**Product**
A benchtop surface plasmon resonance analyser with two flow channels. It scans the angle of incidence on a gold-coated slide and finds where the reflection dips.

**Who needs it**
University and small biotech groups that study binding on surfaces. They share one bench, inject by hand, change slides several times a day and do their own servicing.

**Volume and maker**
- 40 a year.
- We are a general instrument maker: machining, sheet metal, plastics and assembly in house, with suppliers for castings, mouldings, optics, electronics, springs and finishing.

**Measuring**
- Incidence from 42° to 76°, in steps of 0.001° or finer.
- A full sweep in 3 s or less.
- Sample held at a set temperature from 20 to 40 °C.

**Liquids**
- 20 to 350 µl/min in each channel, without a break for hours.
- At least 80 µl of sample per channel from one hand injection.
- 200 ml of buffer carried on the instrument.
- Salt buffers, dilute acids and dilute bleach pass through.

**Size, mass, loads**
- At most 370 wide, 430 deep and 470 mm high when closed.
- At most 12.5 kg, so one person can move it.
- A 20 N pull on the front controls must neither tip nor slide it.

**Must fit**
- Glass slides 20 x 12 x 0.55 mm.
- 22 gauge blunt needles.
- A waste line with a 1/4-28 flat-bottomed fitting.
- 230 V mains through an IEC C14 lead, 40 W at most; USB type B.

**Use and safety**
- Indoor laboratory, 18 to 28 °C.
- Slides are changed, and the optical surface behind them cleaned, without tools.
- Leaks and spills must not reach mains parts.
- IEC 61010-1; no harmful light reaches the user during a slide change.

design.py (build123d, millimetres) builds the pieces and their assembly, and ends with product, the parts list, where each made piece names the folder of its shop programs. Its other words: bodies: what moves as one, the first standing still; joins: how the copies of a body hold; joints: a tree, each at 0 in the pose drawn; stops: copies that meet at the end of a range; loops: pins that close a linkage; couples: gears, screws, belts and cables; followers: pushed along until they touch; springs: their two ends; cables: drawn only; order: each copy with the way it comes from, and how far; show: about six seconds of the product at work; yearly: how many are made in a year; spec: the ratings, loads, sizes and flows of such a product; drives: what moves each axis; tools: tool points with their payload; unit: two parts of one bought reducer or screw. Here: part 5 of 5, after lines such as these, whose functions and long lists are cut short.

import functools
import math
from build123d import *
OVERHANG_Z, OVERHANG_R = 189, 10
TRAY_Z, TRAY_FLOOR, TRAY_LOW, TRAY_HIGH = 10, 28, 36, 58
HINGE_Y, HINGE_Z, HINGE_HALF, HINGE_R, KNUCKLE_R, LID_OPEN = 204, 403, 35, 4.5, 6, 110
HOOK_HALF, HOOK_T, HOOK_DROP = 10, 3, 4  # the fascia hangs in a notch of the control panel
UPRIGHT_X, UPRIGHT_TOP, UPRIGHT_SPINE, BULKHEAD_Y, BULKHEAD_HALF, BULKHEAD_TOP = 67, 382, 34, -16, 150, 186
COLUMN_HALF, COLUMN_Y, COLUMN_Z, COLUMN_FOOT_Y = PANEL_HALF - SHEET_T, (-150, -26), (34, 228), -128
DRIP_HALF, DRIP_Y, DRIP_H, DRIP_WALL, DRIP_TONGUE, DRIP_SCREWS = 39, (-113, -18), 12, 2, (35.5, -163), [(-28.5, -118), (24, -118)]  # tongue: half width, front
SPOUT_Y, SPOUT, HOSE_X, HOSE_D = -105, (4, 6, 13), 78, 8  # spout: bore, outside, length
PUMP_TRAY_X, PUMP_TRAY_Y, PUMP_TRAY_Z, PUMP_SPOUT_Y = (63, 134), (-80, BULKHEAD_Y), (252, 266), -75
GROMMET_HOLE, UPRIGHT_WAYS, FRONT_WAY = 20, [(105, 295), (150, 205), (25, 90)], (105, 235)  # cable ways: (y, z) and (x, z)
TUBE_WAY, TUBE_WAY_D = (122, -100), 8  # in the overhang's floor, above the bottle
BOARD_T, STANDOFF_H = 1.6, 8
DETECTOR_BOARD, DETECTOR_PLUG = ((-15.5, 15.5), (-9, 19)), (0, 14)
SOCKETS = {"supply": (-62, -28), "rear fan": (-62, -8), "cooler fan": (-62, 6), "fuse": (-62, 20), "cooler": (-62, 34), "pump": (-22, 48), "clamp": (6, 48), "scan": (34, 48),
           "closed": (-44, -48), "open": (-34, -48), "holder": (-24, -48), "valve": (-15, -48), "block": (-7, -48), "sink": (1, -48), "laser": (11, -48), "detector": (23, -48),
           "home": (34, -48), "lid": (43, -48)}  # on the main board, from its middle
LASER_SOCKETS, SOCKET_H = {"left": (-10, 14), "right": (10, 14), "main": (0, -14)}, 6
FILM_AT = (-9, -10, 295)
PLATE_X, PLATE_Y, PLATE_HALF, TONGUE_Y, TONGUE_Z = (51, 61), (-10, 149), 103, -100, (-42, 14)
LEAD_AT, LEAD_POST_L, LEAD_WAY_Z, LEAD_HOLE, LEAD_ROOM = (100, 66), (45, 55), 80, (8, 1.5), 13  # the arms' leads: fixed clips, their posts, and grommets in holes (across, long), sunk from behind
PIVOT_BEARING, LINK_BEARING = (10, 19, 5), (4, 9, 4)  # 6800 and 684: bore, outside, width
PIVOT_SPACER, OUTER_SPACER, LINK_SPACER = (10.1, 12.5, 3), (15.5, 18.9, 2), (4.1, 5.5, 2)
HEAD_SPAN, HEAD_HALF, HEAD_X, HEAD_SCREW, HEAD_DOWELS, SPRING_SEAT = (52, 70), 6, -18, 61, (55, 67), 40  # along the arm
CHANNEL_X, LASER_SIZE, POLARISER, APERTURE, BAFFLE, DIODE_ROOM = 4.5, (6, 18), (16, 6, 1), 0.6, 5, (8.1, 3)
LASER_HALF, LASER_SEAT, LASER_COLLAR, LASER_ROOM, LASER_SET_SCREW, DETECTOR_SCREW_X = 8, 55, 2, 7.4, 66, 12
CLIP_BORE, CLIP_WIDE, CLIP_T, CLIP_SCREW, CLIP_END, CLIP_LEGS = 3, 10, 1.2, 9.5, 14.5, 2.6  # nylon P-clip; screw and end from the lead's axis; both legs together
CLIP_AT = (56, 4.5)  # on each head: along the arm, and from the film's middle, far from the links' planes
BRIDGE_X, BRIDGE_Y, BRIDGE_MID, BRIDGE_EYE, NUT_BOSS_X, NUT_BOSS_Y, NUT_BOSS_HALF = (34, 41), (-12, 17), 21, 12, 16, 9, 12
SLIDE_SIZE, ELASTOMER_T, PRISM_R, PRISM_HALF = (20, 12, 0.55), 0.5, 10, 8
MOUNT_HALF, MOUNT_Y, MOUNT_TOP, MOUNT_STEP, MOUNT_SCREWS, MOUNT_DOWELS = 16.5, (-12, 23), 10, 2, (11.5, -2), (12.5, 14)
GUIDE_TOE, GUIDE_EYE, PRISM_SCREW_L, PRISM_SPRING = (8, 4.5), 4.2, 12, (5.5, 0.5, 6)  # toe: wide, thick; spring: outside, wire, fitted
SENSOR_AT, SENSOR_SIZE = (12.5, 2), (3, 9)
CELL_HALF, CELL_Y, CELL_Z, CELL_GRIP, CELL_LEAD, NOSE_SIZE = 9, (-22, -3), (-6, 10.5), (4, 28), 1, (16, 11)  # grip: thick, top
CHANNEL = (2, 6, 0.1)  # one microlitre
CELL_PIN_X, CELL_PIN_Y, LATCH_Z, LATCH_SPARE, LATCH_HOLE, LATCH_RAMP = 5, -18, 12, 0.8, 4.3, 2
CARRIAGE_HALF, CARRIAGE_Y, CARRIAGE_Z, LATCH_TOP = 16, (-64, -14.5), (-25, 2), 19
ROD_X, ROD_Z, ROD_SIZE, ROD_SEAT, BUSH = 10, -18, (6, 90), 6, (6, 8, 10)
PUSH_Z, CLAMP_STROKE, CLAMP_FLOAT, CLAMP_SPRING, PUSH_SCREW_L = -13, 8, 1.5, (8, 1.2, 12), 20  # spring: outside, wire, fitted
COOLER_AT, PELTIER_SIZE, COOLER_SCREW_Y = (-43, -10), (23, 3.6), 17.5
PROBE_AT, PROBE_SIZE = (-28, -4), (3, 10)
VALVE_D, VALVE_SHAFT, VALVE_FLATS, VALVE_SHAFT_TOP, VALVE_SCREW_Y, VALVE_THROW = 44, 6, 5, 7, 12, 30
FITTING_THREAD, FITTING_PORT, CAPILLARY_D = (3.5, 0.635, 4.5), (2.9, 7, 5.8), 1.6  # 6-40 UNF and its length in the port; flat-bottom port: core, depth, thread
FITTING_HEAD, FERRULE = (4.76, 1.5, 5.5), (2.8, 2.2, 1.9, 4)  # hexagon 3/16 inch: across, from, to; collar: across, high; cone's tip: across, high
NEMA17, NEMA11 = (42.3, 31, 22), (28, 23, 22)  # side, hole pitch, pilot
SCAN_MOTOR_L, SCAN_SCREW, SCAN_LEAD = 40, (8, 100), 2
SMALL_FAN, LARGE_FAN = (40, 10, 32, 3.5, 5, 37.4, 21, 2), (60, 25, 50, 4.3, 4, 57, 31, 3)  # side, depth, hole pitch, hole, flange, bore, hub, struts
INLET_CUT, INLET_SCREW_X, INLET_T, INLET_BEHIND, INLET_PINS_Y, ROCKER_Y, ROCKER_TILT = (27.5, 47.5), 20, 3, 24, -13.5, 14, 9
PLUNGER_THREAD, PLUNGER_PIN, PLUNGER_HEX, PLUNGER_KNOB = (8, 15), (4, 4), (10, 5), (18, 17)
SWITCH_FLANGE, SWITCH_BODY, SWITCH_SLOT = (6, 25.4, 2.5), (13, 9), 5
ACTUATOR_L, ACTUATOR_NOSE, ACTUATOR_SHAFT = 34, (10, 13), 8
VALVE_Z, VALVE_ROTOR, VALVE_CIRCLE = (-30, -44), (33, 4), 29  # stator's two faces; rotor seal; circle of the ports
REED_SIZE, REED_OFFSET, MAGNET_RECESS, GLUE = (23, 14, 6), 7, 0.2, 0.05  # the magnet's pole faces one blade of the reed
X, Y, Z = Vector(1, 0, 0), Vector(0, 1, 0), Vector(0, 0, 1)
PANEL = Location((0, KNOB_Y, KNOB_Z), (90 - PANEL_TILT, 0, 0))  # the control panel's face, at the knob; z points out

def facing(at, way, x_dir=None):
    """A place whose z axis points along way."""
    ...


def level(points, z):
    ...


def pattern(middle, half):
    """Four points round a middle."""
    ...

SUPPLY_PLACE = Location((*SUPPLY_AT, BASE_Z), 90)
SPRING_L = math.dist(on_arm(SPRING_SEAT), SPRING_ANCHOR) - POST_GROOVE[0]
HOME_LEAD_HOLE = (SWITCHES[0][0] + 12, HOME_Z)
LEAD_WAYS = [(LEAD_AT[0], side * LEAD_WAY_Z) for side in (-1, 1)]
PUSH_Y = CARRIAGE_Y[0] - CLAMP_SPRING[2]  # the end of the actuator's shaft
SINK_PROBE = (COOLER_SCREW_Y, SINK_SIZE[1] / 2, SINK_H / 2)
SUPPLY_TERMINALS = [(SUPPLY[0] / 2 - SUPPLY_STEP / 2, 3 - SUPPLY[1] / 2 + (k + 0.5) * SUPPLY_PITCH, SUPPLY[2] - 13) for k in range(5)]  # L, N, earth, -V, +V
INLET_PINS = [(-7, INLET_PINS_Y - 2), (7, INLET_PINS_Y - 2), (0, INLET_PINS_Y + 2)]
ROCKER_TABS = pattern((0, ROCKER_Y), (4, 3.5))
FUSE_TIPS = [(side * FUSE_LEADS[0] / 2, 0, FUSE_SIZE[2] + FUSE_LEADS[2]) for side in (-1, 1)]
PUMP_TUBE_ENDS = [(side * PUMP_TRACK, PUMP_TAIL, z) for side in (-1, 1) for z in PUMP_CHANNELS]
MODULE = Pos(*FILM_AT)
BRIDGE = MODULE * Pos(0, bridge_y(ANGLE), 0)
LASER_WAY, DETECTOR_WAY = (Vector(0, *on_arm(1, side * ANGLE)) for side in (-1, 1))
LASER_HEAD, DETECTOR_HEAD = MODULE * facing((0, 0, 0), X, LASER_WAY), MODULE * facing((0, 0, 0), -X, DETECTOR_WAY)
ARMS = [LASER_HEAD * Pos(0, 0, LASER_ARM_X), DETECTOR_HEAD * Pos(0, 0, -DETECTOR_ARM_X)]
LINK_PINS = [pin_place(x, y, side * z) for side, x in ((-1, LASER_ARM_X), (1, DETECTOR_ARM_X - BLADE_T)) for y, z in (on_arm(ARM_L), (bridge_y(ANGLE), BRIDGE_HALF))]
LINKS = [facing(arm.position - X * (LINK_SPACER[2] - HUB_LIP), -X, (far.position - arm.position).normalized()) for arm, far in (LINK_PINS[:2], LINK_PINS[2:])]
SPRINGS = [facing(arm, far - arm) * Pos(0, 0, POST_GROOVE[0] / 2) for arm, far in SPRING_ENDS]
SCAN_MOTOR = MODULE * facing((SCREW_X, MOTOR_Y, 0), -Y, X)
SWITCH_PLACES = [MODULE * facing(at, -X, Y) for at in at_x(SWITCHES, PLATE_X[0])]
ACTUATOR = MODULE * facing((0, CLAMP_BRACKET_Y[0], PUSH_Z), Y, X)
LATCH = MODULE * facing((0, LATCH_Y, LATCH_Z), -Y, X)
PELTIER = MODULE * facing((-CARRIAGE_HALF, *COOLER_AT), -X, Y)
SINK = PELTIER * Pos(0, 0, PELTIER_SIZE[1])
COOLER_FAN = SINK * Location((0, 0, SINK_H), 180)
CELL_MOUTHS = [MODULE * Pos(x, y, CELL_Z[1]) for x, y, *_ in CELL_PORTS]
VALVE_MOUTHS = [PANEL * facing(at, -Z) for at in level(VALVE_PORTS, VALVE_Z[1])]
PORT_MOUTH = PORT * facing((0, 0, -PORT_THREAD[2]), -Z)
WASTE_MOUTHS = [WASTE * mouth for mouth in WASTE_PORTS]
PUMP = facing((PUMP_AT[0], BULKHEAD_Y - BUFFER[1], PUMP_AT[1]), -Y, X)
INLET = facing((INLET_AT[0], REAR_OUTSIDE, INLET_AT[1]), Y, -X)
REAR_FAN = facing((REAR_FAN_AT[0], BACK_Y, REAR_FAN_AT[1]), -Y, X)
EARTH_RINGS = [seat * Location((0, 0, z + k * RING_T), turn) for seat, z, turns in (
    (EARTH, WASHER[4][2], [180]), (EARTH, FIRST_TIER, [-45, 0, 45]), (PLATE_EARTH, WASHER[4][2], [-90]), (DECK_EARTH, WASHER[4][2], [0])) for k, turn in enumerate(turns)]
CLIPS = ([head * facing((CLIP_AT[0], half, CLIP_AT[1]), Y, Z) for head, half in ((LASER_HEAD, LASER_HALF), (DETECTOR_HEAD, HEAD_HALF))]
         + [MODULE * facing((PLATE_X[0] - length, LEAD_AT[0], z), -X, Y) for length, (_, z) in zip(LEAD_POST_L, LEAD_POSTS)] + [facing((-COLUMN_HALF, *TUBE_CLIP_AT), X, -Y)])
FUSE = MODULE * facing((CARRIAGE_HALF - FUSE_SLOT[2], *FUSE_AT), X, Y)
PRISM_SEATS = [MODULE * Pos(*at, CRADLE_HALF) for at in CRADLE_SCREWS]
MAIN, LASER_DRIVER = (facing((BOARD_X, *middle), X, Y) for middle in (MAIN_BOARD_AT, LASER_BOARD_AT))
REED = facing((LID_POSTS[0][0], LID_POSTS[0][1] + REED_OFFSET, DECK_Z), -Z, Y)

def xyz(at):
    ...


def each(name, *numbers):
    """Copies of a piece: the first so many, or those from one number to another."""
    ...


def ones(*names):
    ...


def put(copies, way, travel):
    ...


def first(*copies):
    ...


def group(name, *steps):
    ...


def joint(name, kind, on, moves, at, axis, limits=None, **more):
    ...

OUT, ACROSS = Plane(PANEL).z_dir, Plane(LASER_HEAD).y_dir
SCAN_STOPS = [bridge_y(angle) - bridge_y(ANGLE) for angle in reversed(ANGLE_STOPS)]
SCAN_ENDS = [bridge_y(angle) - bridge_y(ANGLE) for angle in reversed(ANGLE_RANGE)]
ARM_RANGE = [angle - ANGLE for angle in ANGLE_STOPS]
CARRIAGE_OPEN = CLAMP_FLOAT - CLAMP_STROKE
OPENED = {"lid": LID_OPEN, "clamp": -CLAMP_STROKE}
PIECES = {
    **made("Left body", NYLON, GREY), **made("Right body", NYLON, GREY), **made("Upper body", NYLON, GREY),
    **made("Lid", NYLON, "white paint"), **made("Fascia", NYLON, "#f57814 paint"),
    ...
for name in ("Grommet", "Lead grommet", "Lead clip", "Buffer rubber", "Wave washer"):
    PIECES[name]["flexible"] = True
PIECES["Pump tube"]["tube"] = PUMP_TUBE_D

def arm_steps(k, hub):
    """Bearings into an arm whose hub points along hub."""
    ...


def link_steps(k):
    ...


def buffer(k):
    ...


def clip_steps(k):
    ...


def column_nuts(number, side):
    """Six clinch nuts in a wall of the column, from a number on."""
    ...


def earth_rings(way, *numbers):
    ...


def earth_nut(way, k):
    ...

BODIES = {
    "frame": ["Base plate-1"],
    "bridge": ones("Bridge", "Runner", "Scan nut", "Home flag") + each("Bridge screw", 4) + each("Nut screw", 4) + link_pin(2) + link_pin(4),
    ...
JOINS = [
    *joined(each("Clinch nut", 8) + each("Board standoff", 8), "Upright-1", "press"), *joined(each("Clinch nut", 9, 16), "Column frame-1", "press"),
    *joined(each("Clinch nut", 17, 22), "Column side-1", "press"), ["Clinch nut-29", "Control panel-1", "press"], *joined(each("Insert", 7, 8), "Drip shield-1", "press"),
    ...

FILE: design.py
JOINTS = [
    joint("scan", "slide", "frame", "bridge", BRIDGE * Pos(BRIDGE_X[1], 0), Y, SCAN_STOPS),
    joint("scan screw", "hinge", "frame", "scan screw", SCAN_MOTOR, -Y),
    joint("laser arm", "hinge", "frame", "laser arm", ARMS[0], -X, ARM_RANGE),
    joint("detector arm", "hinge", "frame", "detector arm", ARMS[1], X, ARM_RANGE),
    joint("laser link", "hinge", "laser arm", "laser link", LINKS[0], X),
    joint("detector link", "hinge", "detector arm", "detector link", LINKS[1], X),
    joint("clamp", "slide", "frame", "pusher", ACTUATOR, Y, (-CLAMP_STROKE, 0)),
    joint("carriage", "slide", "frame", "carriage", MODULE * Pos(0, CARRIAGE_Y[0], ROD_Z), Y, (CARRIAGE_OPEN, 0)),
    joint("latch", "slide", "carriage", "latch", LATCH, -Y, (0, PLUNGER_PIN[1])),
    joint("cell", "slide", "carriage", "cell", MODULE * Pos(0, CELL_PIN_Y, CELL_Z[0]), Z, (0, 30), comes_out=True, holds_by="hand", after={**OPENED, "latch": PLUNGER_PIN[1]}),
    joint("holder", "slide", "frame", "holder", MODULE, Z, (0, 120), comes_out=True, holds_by="hand", after=OPENED),
    joint("injector", "hinge", "frame", "injector", PANEL, OUT, (0, VALVE_THROW), holds_by=["Valve rotor-1", "Valve stator-1"]),
    joint("pump", "hinge", "frame", "pump rotor", PUMP, -Y),
    joint("cooler fan", "hinge", "carriage", "cooler fan", COOLER_FAN, -X),
    joint("rear fan", "hinge", "frame", "rear fan", REAR_FAN, -Y),
    joint("mains switch", "hinge", "frame", "rocker", INLET * Pos(0, ROCKER_Y, INLET_T - 1), Z, (0, 2 * ROCKER_TILT), holds_by=["Mains rocker-1", "Mains inlet-1"]),
    joint("lid", "hinge", "frame", "lid", (0, HINGE_Y, HINGE_Z), -X, (0, LID_OPEN), holds_by=["Hinge pin-1", "Hinge barrel-1"]),
]

ORDER = [
    first("Base plate-1"),
    *[put([f"Foot-{k}", f"Foot washer-{k}"], -Z, 5) for k in range(1, 5)], put(each("Foot screw", 4), -Z, 20),
    put(ones("Power supply", "Terminal cover"), Z, 10), put(each("Supply screw", 4), -Z, 10),
    group("upright", first("Upright-1"), put(each("Clinch nut", 2), -Y, 5), put(each("Clinch nut", 3, 8), Y, 5), put(each("Board standoff", 8), -X, 10),
          put(each("Grommet", 3), -X, 8), put("Grommet-4", Y, 8)),
    put("@upright", Z, 10), put(each("Frame screw", 3), Z, 10), group("bulkhead", first("Bulkhead-1"), put(each("Clinch nut", 23, 24), -X, 5)),
    put("@bulkhead", Z, 10), put(each("Frame screw", 4, 6), Z, 10), put(each("Tie screw", 11, 12), X, 10),
    group("column", first("Column frame-1"), put(each("Clinch nut", 9, 10), -Z, 5), *column_nuts(11, 1)), group("column side", first("Column side-1"), *column_nuts(17, -1)),
    put("@column", -Y, 20), put("@column side", -X, 30), put(each("Base screw", 9, 12), -Z, 14), put(each("Tie screw", 4), Y, 10),

    group("laser arm", *arm_steps(1, X), put("Short spring post-1", X, 8), put("Laser head-1", -X, 10), put("Head screw-1", X, 16),
          put("Polariser-1", -LASER_WAY, 5), put(each("Laser", 2), LASER_WAY, 20), put(each("Aiming screw", 2), -ACROSS, 8), put(each("Aiming screw", 3, 4), ACROSS, 8),
          put("Laser set screw-1", ACROSS, 8), put("Laser set screw-2", -ACROSS, 8), *clip_steps(1)),
    group("detector arm", *arm_steps(2, -X), put("Long spring post-1", X, 8), put("Detector head-1", -X, 10), put("Head screw-2", X, 16),
          put("Detector board-1", DETECTOR_WAY, 5), put(each("Detector screw", 2), DETECTOR_WAY, 8), *clip_steps(2)),
    group("pivot", first("Pivot shaft-1"), put("@detector arm", X, 60), put("Pivot spacer-2", X, 45), put("@laser arm", X, 45), put("Pivot spacer-4", X, 30)),
    group("bridge", first("Bridge-1"), put("Home flag-1", X, 8), put("Scan nut-1", Y, 12), put(each("Nut screw", 4), Y, 12)),
    link_steps(1), link_steps(2),
    group("cell", first("Flow cell-1"), put("Cell seal-1", Y, 3), put(each("Ferrule", 14, 17), Z, 12), put(each("Fitting", 14, 17), Z, 12)),
    group("cooled carriage", first("Cell carriage-1"), put(each("Guide bush", 2), -Y, 12), put(each("Guide bush", 3, 4), Y, 12), put(each("Cell pin", 2), Z, 8),
          put(ones("Clamp flag", "Thermistor", "Thermal fuse"), X, 12), put("@cell", Z, 30), put(ones("Latch body", "Latch pin"), -Y, 22), put("Peltier element-1", -X, 5), put("Heat sink-1", -X, 5),
          put(each("Sink washer", 2), -X, 10), put(each("Sink screw", 2), -X, 20), put("Thermistor-2", -Z, 10), put(ones("Cooler fan frame", "Cooler fan rotor"), -X, 5),
          put(each("Cooler fan screw", 4), -X, 18)),
    group("clamp", first("Clamp bracket-1"), put(each("Guide rod", 2), Y, 8), put(ones("Clamp motor", "Clamp shaft"), -Y, 26), put(each("Clamp motor screw", 4), Y, 14),
          put("Clamp spring-1", Y, 5), put("@cooled carriage", Y, 70), put("Push screw-1", Y, 72)),
    group("prism", first("Prism holder-1"), put("Prism-1", -Y, 12), put("Prism elastomer-1", -Y, 3), put(each("Prism spring", 2), Z, 8), put("Holder guide-1", Z, 10), put(each("Prism screw", 2), Z, 20),
          put(each("Guide screw", 2), Z, 12), put(each("Guide washer", 2), -Z, 5)),
    group("optical cover", first("Optical cover-1"), put(each("Guide nut", 2), -Z, 5)),
    group("cell bed", first("Cell bed-1"), put(each("Mount dowel", 2), Z, 8), put("Prism mount-1", Z, 8), put(each("Bed screw", 2), -Z, 18),
          put("Holder sensor-1", -Y, 10), *[put([f"Ball plunger-{k}", f"Plunger ball-{k}"], Y, 12) for k in (1, 2)], put("@clamp", -Y, 100), put(each("Bed screw", 3, 4), -Z, 18)),
    group("optics", first("Optical plate-1"), put(each("Plate dowel", 4) + each("Rail pin", 2) + each("Short spring post", 2, 3), -X, 10), put("Rail-1", -X, 5),
          put(each("Rail screw", 5), -X, 14), put("Runner-1", -Y, 68), put(each("Slotted switch", 3), -X, 5), put(each("Switch screw", 6), -X, 10), put("@bridge", -X, 10), put(each("Bridge screw", 4), -X, 10),
          put("Motor bracket-1", -X, 8), put(each("Plate screw", 2), X, 18), put(ones("Scan motor caps", "Scan motor stator", "Scan screw"), Y, 105), put(each("Motor screw", 4), -Y, 12),
          put(each("Stop pin", 2), -X, 10), put(each("Stop pad", 2), -X, 10), put("@pivot", -X, 25), put("Pivot washer-1", X, 12), put("Pivot nut-1", X, 12),
          put(each("Link spacer", 4), -X, 3), put("@link 1", -X, 3), put("@link 2", -X, 3), put(each("Link screw", 4), -X, 15), put("Arm spring-1", Z, 8), put("Arm spring-2", Z, 8),
          put(each("Lead grommet", 2), -X, 6), put(ones("Short lead post", "Long lead post"), -X, 10), *clip_steps(3), *clip_steps(4),
          put("@cell bed", -X, 8), put(each("Plate screw", 3, 5), X, 18), put(each("Cover gasket", 2), -X, 5), put(each("Cover post", 4), -X, 10), put("@optical cover", -X, 80),
          put(each("Cover screw", 4), -X, 10), put("@prism", Z, 120),
          put("Earth washer-2", X, 3), *earth_rings(X, 5), put("Lock washer-4", X, 5), put("Earth screw-1", X, 14), *[put(buffer(k), X, 12) for k in range(1, 4)]),
    put("@optics", -X, 30), put(each("Module screw", 3), X, 8), put("Drip tray-1", -Y, 150), put(each("Drip tray screw", 2), Z, 18),

    put(ones("Main board", "Laser board"), X, 10), put(each("Board screw", 8), X, 8),
    group("rear panel", first("Rear panel-1"), put("Earth stud-1", Y, 17), put(each("Inlet nut", 2), -Y, 5), put(ones("Mains inlet", "Mains rocker"), Y, 35),
          put(each("Inlet screw", 2), Y, 10), put(ones("Rear fan frame", "Rear fan rotor"), -Y, 5),
          *[put(f"Rear fan spacer-{k}", Vector(u, 0, v).normalized(), 15) for k, (u, v) in enumerate(pattern((0, 0), (1, 1)), 1)],
          put(each("Rear fan screw", 4), Y, 37), put(each("Rear fan nut", 4), -Y, 10),
          put("Earth washer-1", -Y, 15), *earth_rings(-Y, 1), *earth_nut(-Y, 1), *earth_rings(-Y, 2, 3, 4), *earth_nut(-Y, 2)),
    put("@rear panel", Y, 40), put(each("Frame screw", 7, 8), Z, 10), put(each("Tie screw", 5, 6), Y, 10),
    group("splash roof", first("Splash roof-1"), put(each("Clinch nut", 25, 26), Y, 5), put(each("Clinch nut", 27, 28), -Y, 5)),
    put("@splash roof", -X, 160), put(each("Tie screw", 7, 8), Y, 10), put(each("Tie screw", 9, 10), -Y, 10),
    put("Pump tray-1", -Y, 20), put(each("Tie screw", 13, 14), -Y, 10), *[put(buffer(k), -Y, 12) for k in range(4, 8)],
    put(ones("Pump body", "Pump motor", "Pump rotor") + each("Pump shoe", 2) + each("Pump tensioner", 2) + each("Pump tube", 2), -Y, 65), put(each("Pump screw", 4), -Y, 10),
    group("waste outlet", first("Waste outlet-1"), *[put(f"{name}-{k}", Plane(mouth).z_dir, 12) for k, mouth in enumerate(WASTE_MOUTHS, 18) for name in ("Ferrule", "Fitting")]),
    group("drip shield", first("Drip shield-1"), put(each("Insert", 7, 8), X, 10)),
    group("control panel", first("Control panel-1"), put("Clinch nut-29", -X, 5), *clip_steps(5), put("@waste outlet", X, 25), put("Waste nut-1", -X, 22),
          put(ones("Valve body", "Valve rotor", "Valve stator"), -OUT, 12), put(each("Valve screw", 2), OUT, 8), put("Injector knob-1", OUT, 8),
          put("Knob set screw-1", -Plane(PANEL).y_dir, 18), put("Knob set screw-2", Plane(PANEL).y_dir, 18), put("Needle port-1", OUT, 12), put("Port nut-1", -OUT, 10), put("Needle seal-1", -OUT, 15),
          put(each("Ferrule", 13), -OUT, 12), put(each("Fitting", 13), -OUT, 12), put("@drip shield", Y, 50), put(each("Tie screw", 15, 16), X, 10)),
    put("@control panel", -Y, 70), put(each("Panel screw", 2), X, 10), put(each("Panel screw", 3, 4), -X, 10),
    group("left body", first("Left body-1"), put(each("Body insert", 3), -Z, 6), put(each("Body insert", 4, 6), Z, 6)),
    group("right body", first("Right body-1"), put(each("Body insert", 7, 9), -Z, 6), put(each("Body insert", 10, 12), Z, 6)),
    put("@left body", -X, 170), put("@right body", X, 170), put(each("Base screw", 6), -Z, 14),
    group("upper body", first("Upper body-1"), put(each("Insert", 4), Z, 10), put("Vent mesh-1", X, 8)),
    put("@upper body", Z, 130), put(each("Seam screw", 6), Z, 12),
    group("fascia", first("Fascia-1"), put(each("Insert", 5, 6), -Z, 10)),
    {"put": ["@fascia"], "path": [[0, 0, HOOK_DROP], [0, -50, 0]]}, put(each("Base screw", 7, 8), -Z, 14),
    group("deck", first("Deck-1"), put("Lid switch-1", -Z, 5), put("Deck stud-1", Z, 12), put("Earth washer-3", -Z, 10), *earth_rings(-Z, 6), *earth_nut(-Z, 3)),
    put("@deck", Z, 40), put(each("Deck screw", 4), Z, 10),
    group("holder", first("Slide holder-1"), {"put": ["Sensor slide-1"], "path": [[0, 0, SLIDE_SIZE[1] + 1], [0, 20, 0]]}),
    {**put("@holder", Z, 130), "aside": {copy: [0, CARRIAGE_OPEN, 0] for body in ("cell", "carriage", "latch", "cooler fan", "pusher") for copy in BODIES[body]}},
    group("lid", first("Lid-1"), put("Lid magnet-1", -Z, 5)),
    put("@lid", Z, 70), *[put([f"Hinge barrel-{k}", f"Hinge pin-{k}"], way, 80) for k, way in ((1, -X), (2, X))],
    {"put": ["Left tray-1"], "path": [[0, 0, 8], [0, -150, 0]]}, {"put": ["Right tray-1"], "path": [[0, 0, 8], [0, -150, 0]]},
    {"put": ["Bottle-1"], "path": [[0, 0, 32], [80, 0, 0]]},
]


def headings(points):
    """The way that a cable runs at each of its points; where a point is an axis."""
    spots = [Vector(xyz(at)) for at in points]
    legs = [(b - a).normalized() for a, b in zip(spots, spots[1:])]
    return [at.direction if isinstance(at, Axis) else (a + b).normalized() for at, a, b in zip(points, legs[:1] + legs, legs + legs[-1:])]


def lead(d, finish, start, *points, on=None, end_on="frame"):
    """A cable from one terminal to another; each is a place whose z axis points along the leaving wire. on: the body and number of the first points that move."""
    body, count = on or ("frame", 1)
    spots = [start, *points]
    ways = [Plane(start).z_dir] + headings(spots)[1:-1] + [-Plane(points[-1]).z_dir]
    bodies = [body] * count + ["frame"] * (len(spots) - count - 1) + [end_on]
    return {"d": d, "finish": finish, "through": [[name, xyz(at), xyz(way)] for name, at, way in zip(bodies, spots, ways)]}


def cores(cable, count=2):
    """The wires of a lead, side by side."""
    side, rows = Vector(1, 2, 4), []
    for body, at, way in cable["through"]:
        side = (side - Vector(way) * side.dot(Vector(way))).normalized()
        rows.append((body, Vector(at), way, side * cable["d"]))
    return [{**cable, "finish": colour, "through": [[body, xyz(at + pitch * (k - (count - 1) / 2)), way] for body, at, way, pitch in rows]} for k, colour in enumerate(COLOURS[:count])]


def lane(route, k, count, radius):
    """One of several cables that run side by side along a route."""
    side, turn, points = Vector(1, 2, 4), 2 * math.pi * k / count, []
    for at, way in zip(route, headings(route)):
        side = (side - way * side.dot(way)).normalized()
        spot = Vector(xyz(at)) + (side * math.cos(turn) + way.cross(side) * math.sin(turn)) * radius
        points.append(Axis(spot, way) if isinstance(at, Axis) else spot)
    return points


def socket(name, board=MAIN, sockets=SOCKETS):
    """The last bend of a lead, and its plug on a board."""
    plug = board * Pos(*sockets[name], BOARD_T + SOCKET_H)
    return plug * Pos(0, 6, 22), plug


def plug(name, k, count, *board):
    """The same for one wire of several."""
    return [place * Pos(PLUG_PITCH * (k - (count - 1) / 2), 0) for place in socket(name, *board)]


def within(frame, *points):
    return [frame * Pos(*at) for at in points]


def heading(frame, at, way):
    return Axis(at, way).located(frame)


def through_clip(k, sense, aside=0):
    """Straight through a clip, along its y axis or against it."""
    return [heading(CLIPS[k], (aside, sense * end * CLIP_WIDE / 2, CLIP_T + CLIP_BORE / 2), sense * Y) for end in (-1, 1)]


def arm_route(k):
    """Four wires as one bundle: from the clip on a head, round a free loop of 140 that never bends under R18, through the fixed clip and the plate's grommet."""
    head, side, plane = (LASER_HEAD, DETECTOR_HEAD)[k], 2 * k - 1, PLATE_X[0] - LEAD_POST_L[k] - CLIP_T - CLIP_BORE / 2
    return [*through_clip(k, -1), heading(head, (25, 28, CLIP_AT[1]), (-1, 4, 0)), heading(MODULE, (plane, 90, side * 20), (0, 3, side * 5)), *through_clip(2 + k, -side),
            *[heading(MODULE, (x, *LEAD_WAYS[k]), X) for x in (plane + 8, PLATE_X[1])], heading(MODULE, (PLATE_X[1] + 7, LEAD_AT[0] + 1, side * (LEAD_WAY_Z - 7)), -side * Z),
            Axis((UPRIGHT_X - 8, UPRIGHT_WAYS[0][0] - 3, UPRIGHT_WAYS[0][1] + side * 12), -side * Z), Axis((UPRIGHT_X + 2, UPRIGHT_WAYS[0][0], UPRIGHT_WAYS[0][1] + side * 3), X)]


def through_web(way, *more):
    return [(UPRIGHT_X - 6, *way), (UPRIGHT_X + 8, *way), *more]


def tube(start, *points, **more):
    return lead(CAPILLARY_D, "#c9b79a plastic", start, *points, **more)


def valve_port(k):
    return VALVE_MOUTHS[k] * Pos(0, 0, FITTING_HEAD[2])


def behind(k, far=14):
    return valve_port(k) * Pos(0, 0, far)


def sample_loop(a, b, side):
    """430 mm of capillary of 0.55 bore, 100 microlitres, coiled beside the valve."""
    coil = [(side * (30 + 0.55 * k), -88 + 16 * math.cos(math.pi * k / 2), 368 + side * 16 * math.sin(math.pi * k / 2)) for k in range(17)]
    return tube(valve_port(a), behind(a, 12), *[(x, y + 12, z) for x, y, z in coil[3:]], *[(side * 22, -68, 368 + side * 20)], behind(b, 12), valve_port(b))


FRONT_ROUTE = [Axis((36, -60, 246), X), (56, -58, 238), (72, -61, 220), (91, -61, 215), (FRONT_WAY[0] - 1, -50, 222),  # it sags under the grommet, as a drip loop
               *[Axis((FRONT_WAY[0], BULKHEAD_Y + y, FRONT_WAY[1]), Y) for y in (-6, 10)], (115, 25, 220), (122, 50, 185)]
REAR_ROUTE, LOW_ROUTE = through_web(UPRIGHT_WAYS[1], (105, 152, 195)), through_web(UPRIGHT_WAYS[2], (98, 32, 92))
TERMINALS = [SUPPLY_PLACE * facing(Vector(at) + (3.3, 0, 1.3), X) for at in SUPPLY_TERMINALS]
INLET_TABS, SWITCH_TABS = ([INLET * facing(at, -Z) for at in level(tabs, -INLET_BEHIND - 8)] for tabs in (INLET_PINS, ROCKER_TABS))
EARTH_LUGS = [place * facing((11, 0, 1.65), X) for place in EARTH_RINGS]
CELL_TOPS = [mouth * Pos(0, 0, FITTING_HEAD[2]) for mouth in CELL_MOUTHS]
PUMP_ENDS = [PUMP * facing(at, -Y) for at in PUMP_TUBE_ENDS]
DRAINS = [mouth * Pos(0, 0, FITTING_HEAD[2]) for mouth in WASTE_MOUTHS]
WIRE_D, FLEX_D, MOTOR_CABLE_D, PLUG_PITCH = 0.95, 1.3, 4.3, 2  # the arms' wires are fine-stranded, for steady flexing; four fill a clip
COLOURS = ["black plastic", "red plastic", "white plastic", "blue plastic"]
FRONT_LEADS = [  # socket, wires, the body that it starts on, its start and its way to the route
    ("cooler", 2, "carriage", PELTIER * facing((0, PELTIER_SIZE[0] / 2, PELTIER_SIZE[1] / 2), Y), [(-27, -53, 258), (-21, -54, 248)]),
    ("cooler fan", 2, "carriage", COOLER_FAN * facing((0, -SMALL_FAN[0] / 2, 1.2), -Y), [(-41, -54, 256), (-28, -58, 245)]),
    ("sink", 2, "carriage", SINK * facing(Vector(SINK_PROBE) + 2 * Y, Y), [(-30, -37, 248), (-12, -46, 246)]),
    ("block", 2, "carriage", MODULE * facing((CARRIAGE_HALF, *PROBE_AT), X), [(16, -39, 281), (17, -46, 257)]),
    ("closed", 3, "frame", SWITCH_PLACES[1] * Pos(0, 4.5, SWITCH_BODY[1]), [(23, -62, 274), (22, -62, 257)]),
    ("open", 3, "frame", SWITCH_PLACES[2] * Pos(0, 4.5, SWITCH_BODY[1]), [(23, -69, 274), (22, -68, 257)]),
    ("holder", 3, "frame", MODULE * facing((SENSOR_AT[0], MOUNT_Y[0], SENSOR_AT[1]), -Y), [(10, -29, 297), (20, -37, 284), (21, -41, 257)]),
]

# Supply: 100 to 240 V from the switched inlet, fused T 1.6 A, to the enclosed supply. The inlet's earth goes to the chassis stud,
# and from there by a wire each to the supply's case, to a screw of its own on the optical plate, and to the deck's stud.
# 24 V 2.2 A from the supply to the main board, behind a 2 A fuse. 5 V 1 A from the main board's converter.
# Scan motor (1.2 A a phase), clamp motor (0.7 A) and pump motor (1 A): an A4988 driver each, on 24 V, by four-core leads.
# Each driver has its own enable line: the clamp's screw holds by itself, so its motor is off while it measures, and the scan motor is off between scans.
# Peltier element: a DRV8871 bridge chops 24 V down to 0.9 A and 7 V at most, through a choke and the thermal fuse. Fans: 24 V, switched by one MOSFET.
# Home, clamp closed, clamp open and holder sensors: 5 V, three-core leads. Valve's reed switch and two thermistors: two-core leads.
# The block's thermistor lies in a bridge on a 2.5 V reference, read by a 16 bit converter of its own: 0.6 mK a count.
# Detector board: 5 V and I2C. Laser board: 5 V through the lid's reed switch, and two on lines; it gives each laser module 3.3 V, 40 mA.
# Plugs on the main board: supply JST VH; fans XH, 2 pins; motors XH, 4 pins; Peltier element and thermal fuse Micro-Fit; lid switch ZH;
# PH with 2 pins for valve and thermistors, 3 for the optical sensors, 4 for the detector and 5 for the laser board. The USB socket has a TVS array.
# No brakes; the mains switch cuts all drives.
# The leads' crimped plugs, the harness's ties and the nipples that join the pump's tubes to the capillaries aren't drawn
CABLES = [
    *[lead(2, colour, INLET_TABS[k], INLET * Pos(12 * k - 6, -2.5, -INLET_BEHIND - 23), SWITCH_TABS[2 * k]) for k, colour in enumerate(("brown plastic", "blue plastic"))],
    *[lead(2, colour, SWITCH_TABS[2 * k + 1], (-45 - 12 * k, 140, 85), (-17 - 9 * k, 134, 48), TERMINALS[k]) for k, colour in enumerate(("brown plastic", "blue plastic"))],
    lead(2, "yellow plastic", INLET_TABS[2], (-66, 146, 66), (-55, 175, 46), EARTH_LUGS[0] * Pos(0, 0, 10), EARTH_LUGS[0]),
    lead(2, "yellow plastic", EARTH_LUGS[1], EARTH_LUGS[1] * Pos(0, 0, 7), (8, 176, 27), (4, 159, 30), (-28, 145, 35), TERMINALS[2] * Pos(0, 0, 10), TERMINALS[2]),
    lead(2, "yellow plastic", EARTH_LUGS[2], EARTH_LUGS[2] * Pos(0, 0, 9), (24, 168, 46), (42, 135, 80), (52, 96, 160), EARTH_LUGS[4] * Pos(0, 0, 12), EARTH_LUGS[4]),
    lead(2, "yellow plastic", EARTH_LUGS[3], EARTH_LUGS[3] * Pos(0, 0, 7), (10, 170, 60), (18, 150, 80), (18, 152, 160), (-24, 172, 250), (-26, 170, 352), (-24, 162, 375),
         EARTH_LUGS[5] * Pos(0, 0, 10), EARTH_LUGS[5]),
    *[lead(2, colour, TERMINALS[3 + k], (-45 - 9 * k, 131, 45), (-42 - 8 * k, 124, 66), (-20, 70 - 6 * k, 80), *lane(LOW_ROUTE, k, 3, 3), MAIN * Pos(*SOCKETS["supply"], BOARD_T + SOCKET_H) * Pos(0, 2 - 4 * k))
      for k, colour in enumerate(("black plastic", "red plastic"))],
    *cores(lead(WIRE_D, None, REAR_FAN * facing((0, -LARGE_FAN[0] / 2, 1.2), -Y), (6, 180, 58), (35, 70, 75), *lane(LOW_ROUTE, 2, 3, 3), *socket("rear fan"))),
    lead(MOTOR_CABLE_D, "grey plastic", SCAN_MOTOR * facing((0, -NEMA17[0] / 2 + 0.8, 5.5 - SCAN_MOTOR_L), -Y), (24, 160, 226), *lane(REAR_ROUTE, 0, 3, 3)[:-1], (112, 153, 188), socket("scan")[1]),
    *cores(lead(WIRE_D, None, REED * facing((REED_SIZE[0] / 2, 0, REED_SIZE[2] / 2), X), (-108, 52, 372), (-70, 140, 350), (-20, 165, 225),
                *lane(REAR_ROUTE, 1, 3, 3), (125, 160, 130), *socket("lid"))),
    *cores(lead(WIRE_D, None, SWITCH_PLACES[0] * facing((SWITCH_FLANGE[0] / 2, 4.5, 7), X), *within(MODULE, (PLATE_X[0] - 3, *HOME_LEAD_HOLE), (PLATE_X[0] + 2, *HOME_LEAD_HOLE), (PLATE_X[1] + 1, *HOME_LEAD_HOLE)),
                (58.5, 124, 237), (55.5, 146, 212), *lane(REAR_ROUTE, 2, 3, 3), (122, 152, 130), *socket("home")), 3),
    *[wire for k, (name, count, body, start, way) in enumerate(FRONT_LEADS) for wire in cores(lead(WIRE_D, None, start, *way, *lane(FRONT_ROUTE, k, 10, 4.4), *socket(name), on=(body, 2)), count)],
    *[lead(WIRE_D, COLOURS[k], FUSE * Pos(*tip), FUSE * Pos(tip[0], -8, tip[2] + 5), (17, -54 + 2 * k, 257), *lane(FRONT_ROUTE, 7 + k, 10, 4.4), *plug("fuse", k, 2), on=("carriage", 2))
      for k, tip in enumerate(FUSE_TIPS)],
    *cores(lead(WIRE_D, None, PANEL * facing((VALVE_D / 2, 0, VALVE_Z[0] / 2), X), (31, -128, 362), (36, -112, 345), (58, -100, 312), (58, -84, 256), *lane(FRONT_ROUTE, 9, 10, 4.4)[2:], *socket("valve"))),
    lead(MOTOR_CABLE_D, "grey plastic", ACTUATOR * facing((0, NEMA11[0] / 2, 6 - ACTUATOR_L), Y), (-8, -133, 254), (-5, -115, 246), (10, -80, 246), *FRONT_ROUTE[:-1], (124, 80, 200), (120, 118, 188), *socket("clamp")),
    lead(MOTOR_CABLE_D, "grey plastic", PUMP * facing((0, 3 - NEMA17[0] / 2, -56), -Y), (108, 40, 275), (112, 90, 200), *socket("pump")),
    *[lead(FLEX_D, COLOURS[pole], LASER_HEAD * facing((LASER_SEAT + LASER_SIZE[1], 0, z), X), heading(LASER_HEAD, (80, 7, (2 * z + 4.5) / 3), Y),
           heading(LASER_HEAD, (74, 13, (z + 9) / 3), -X), *lane(arm_route(0), 2 * k + pole, 4, FLEX_D / math.sqrt(2)), (92, 92, 284), *plug(side, pole, 2, LASER_DRIVER, LASER_SOCKETS), on=("laser arm", 6))
      for k, side in enumerate(("left", "right")) for pole, z in enumerate((2 * k - 1) * CHANNEL_X + way * FLEX_D / 2 for way in (-1, 1))],
    *[lead(FLEX_D, COLOURS[k], DETECTOR_HEAD * facing((HEAD_SPAN[1] + BOARD_T + SOCKET_H, DETECTOR_PLUG[1], z), X), heading(DETECTOR_HEAD, (84, 20, z), Y), heading(DETECTOR_HEAD, (77, 27, z + 1), -X),
           heading(DETECTOR_HEAD, (69, 17.5, 0.7 * z + 3), -Y), *lane(arm_route(1), k, 4, FLEX_D / math.sqrt(2)), (104, 112, 280), (126, 124, 190), *plug("detector", k, 4), on=("detector arm", 7))
      for k, z in enumerate(PLUG_PITCH * (n - 1.5) for n in range(4))],
    *cores(lead(WIRE_D, None, socket("main", LASER_DRIVER, LASER_SOCKETS)[1], (104, 76, 212), (124, 120, 120), *socket("laser")), 4),
    lead(HOSE_D, "clear", facing((DRIP_HALF + SPOUT[2], SPOUT_Y, COLUMN_Z[1] + DRIP_WALL + SPOUT[0] / 2), X), Axis((HOSE_X, SPOUT_Y, OVERHANG_Z + 15), -Z),
         facing((HOSE_X, SPOUT_Y, TRAY_HIGH + 12), Z)),  # from the drip tray
    lead(HOSE_D, "clear", facing((HOSE_X, PUMP_SPOUT_Y, PUMP_TRAY_Z[0] - SPOUT[2]), -Z), facing((HOSE_X, PUMP_SPOUT_Y, TRAY_HIGH + 12), Z)),  # from the pump tray
    # Liquid: bottle, pump, valve, flow cell, waste outlet; and needle port, both loops in turn, waste outlet. Each of the pump's tubes hangs lowest inside the pump tray.
    *[tube(PUMP_ENDS[2 + k], Axis((118 - 4 * k, -58 - 6 * k, 262), -Y), Axis((120 - 3 * k, -82, 271), -Y), *[(TUBE_WAY[0] + 2 * k - 1, TUBE_WAY[1], OVERHANG_Z + up) for up in (15, -15)], facing((TUBE_WAY[0] + 2 * k - 1, TUBE_WAY[1], TRAY_FLOOR + 6), Z)) for k in (0, 1)],
    *[tube(PUMP_ENDS[k], (74, -46 - 10 * k, 275), (62, -48 - 10 * k, 300), (52, -46 - 3 * k, 345), (24 - 24 * k, -46 - 3 * k, 366), behind(6 * k, 28), valve_port(6 * k)) for k in (0, 1)],

    *[tube(top, top * Pos(0, 0, 14), top * Pos(0, -10, 29), behind(port, 14), valve_port(port), on=("cell", 3)) for port, top in ((1, CELL_TOPS[3]), (7, CELL_TOPS[1]))],
    *[tube(top, top * Pos(0, 0, 9), top * Pos(-3, -7, 21), (-27 + 3 * k, -80, 342), (-31 + 2 * k, -120, 343), *through_clip(4, 1, (1 - 2 * k) * CAPILLARY_D / 2), drain * Pos(0, 0, 12), drain, on=("cell", 3))
      for k, (top, drain) in enumerate(zip(CELL_TOPS[::2], DRAINS))],
    sample_loop(11, 2, 1), sample_loop(5, 8, -1),
    tube(PORT_MOUTH * Pos(0, 0, FITTING_HEAD[2]), (-2, -90, 322), (-4, -58, 355), behind(3, 24), valve_port(3)),
    tube(valve_port(10), behind(10, 10), (0, -82, 366), behind(4, 10), valve_port(4)),
    tube(valve_port(9), behind(9, 10), (-6, -86, 338), (-29, -98, 316), (-29, -106, 284), DRAINS[2]),
]

product = {
    "name": "Angle-scanning surface plasmon resonance analyser",
    "yearly": 40,
    "pieces": PIECES,
    "bodies": BODIES,
    "joins": JOINS,
    "joints": JOINTS,
    "stops": [
        {"joint": "scan", "at": SCAN_STOPS[0], "between": ["Bridge-1", "Stop pad-1"]}, {"joint": "scan", "at": SCAN_STOPS[1], "between": ["Bridge-1", "Stop pad-2"]},
        {"joint": "carriage", "at": 0, "between": ["Flow cell-1", "Sensor slide-1"]}, {"joint": "injector", "at": VALVE_THROW, "between": ["Valve rotor-1", "Valve body-1"]},
        {"joint": "lid", "at": 0, "between": ["Lid-1", "Deck-1"]}, {"joint": "lid", "at": LID_OPEN, "between": ["Lid-1", "Upper body-1"]}],
    "loops": [{"between": [link, "bridge"], "at": xyz(pin * Pos(0, 0, LINK_SPACER[2] + LINK_BEARING[2] / 2)), "axis": xyz(X)} for link, pin in zip(("laser link", "detector link"), LINK_PINS[1::2])],
    "couples": [{"follows": "scan screw", "drive": "scan", "ratio": 360 / SCAN_LEAD, "between": ["Scan screw-1", "Scan nut-1"], "unit": True}],
    "followers": [{"joint": "carriage", "between": ["Cell carriage-1", "Push screw-1"], "toward": 1}],
    "springs": [
        *[{"copy": f"Arm spring-{k}", "from": [arm, xyz(place)], "to": ["frame", xyz(place * Pos(0, 0, SPRING_L))]} for k, arm, place in zip((1, 2), ("laser arm", "detector arm"), SPRINGS)],
        *[{"copy": f"Prism spring-{k}", "from": ["frame", xyz(seat)], "to": ["frame", xyz(seat * Pos(0, 0, PRISM_SPRING[2]))]} for k, seat in enumerate(PRISM_SEATS, 1)],
        {"copy": "Clamp spring-1", "from": ["pusher", xyz(MODULE * Pos(0, PUSH_Y, PUSH_Z))], "to": ["carriage", xyz(MODULE * Pos(0, CARRIAGE_Y[0], PUSH_Z))]}],
    "drives": [
        {"joint": "scan", "by": ["Scan motor caps-1", "Scan screw-1"], "rated": 150, "peak": 300, "speed": 28},
        {"joint": "clamp", "by": ["Clamp motor-1", "Clamp shaft-1"], "rated": 60, "peak": 90, "speed": 3},
        {"joint": "pump", "by": ["Pump motor-1", "Pump rotor-1"], "rated": 0.6, "peak": 0.9, "speed": 270},
        {"joint": "cooler fan", "by": ["Cooler fan frame-1", "Cooler fan rotor-1"], "rated": 0.0005, "peak": 0.0005, "speed": 36000},
        {"joint": "rear fan", "by": ["Rear fan frame-1", "Rear fan rotor-1"], "rated": 0.002, "peak": 0.002, "speed": 27000}],
    "tools": [{"on": "Flow cell-1", "at": list(FILM_AT), "payload_kg": 0.001}],
    "cables": CABLES,
    "order": ORDER,
    "show": [
        {"move": {"lid": LID_OPEN, "clamp": -CLAMP_STROKE}, "seconds": 1},
        {"move": {"holder": 115}, "seconds": 0.6},
        {"move": {"holder": 0}, "seconds": 0.6},
        {"move": {"clamp": 0}, "seconds": 0.5},
        {"move": {"scan": SCAN_ENDS[1], "pump": 360, "cooler fan": 720, "rear fan": 720}, "seconds": 1.3},
        {"move": {"lid": 0, "injector": VALVE_THROW}, "seconds": 0.8},
        {"move": {"scan": SCAN_ENDS[0], "pump": 720, "cooler fan": 2160, "rear fan": 2160}, "seconds": 2.6, "steady": True},
        {"move": {"scan": 0, "injector": 0}, "seconds": 1.3}],
    "spec": {"size": [330, 390, 425], "grams": 11000, "volts": 230, "watts": 40, "hot": {"Peltier element-1": 45},
             "flows": [{"of": "water", "bar": 1, "in": xyz(CELL_TOPS[k + 1].position - Z), "out": xyz(CELL_TOPS[k].position - Z), "bore": CHANNEL[2]} for k in (0, 2)]},
}
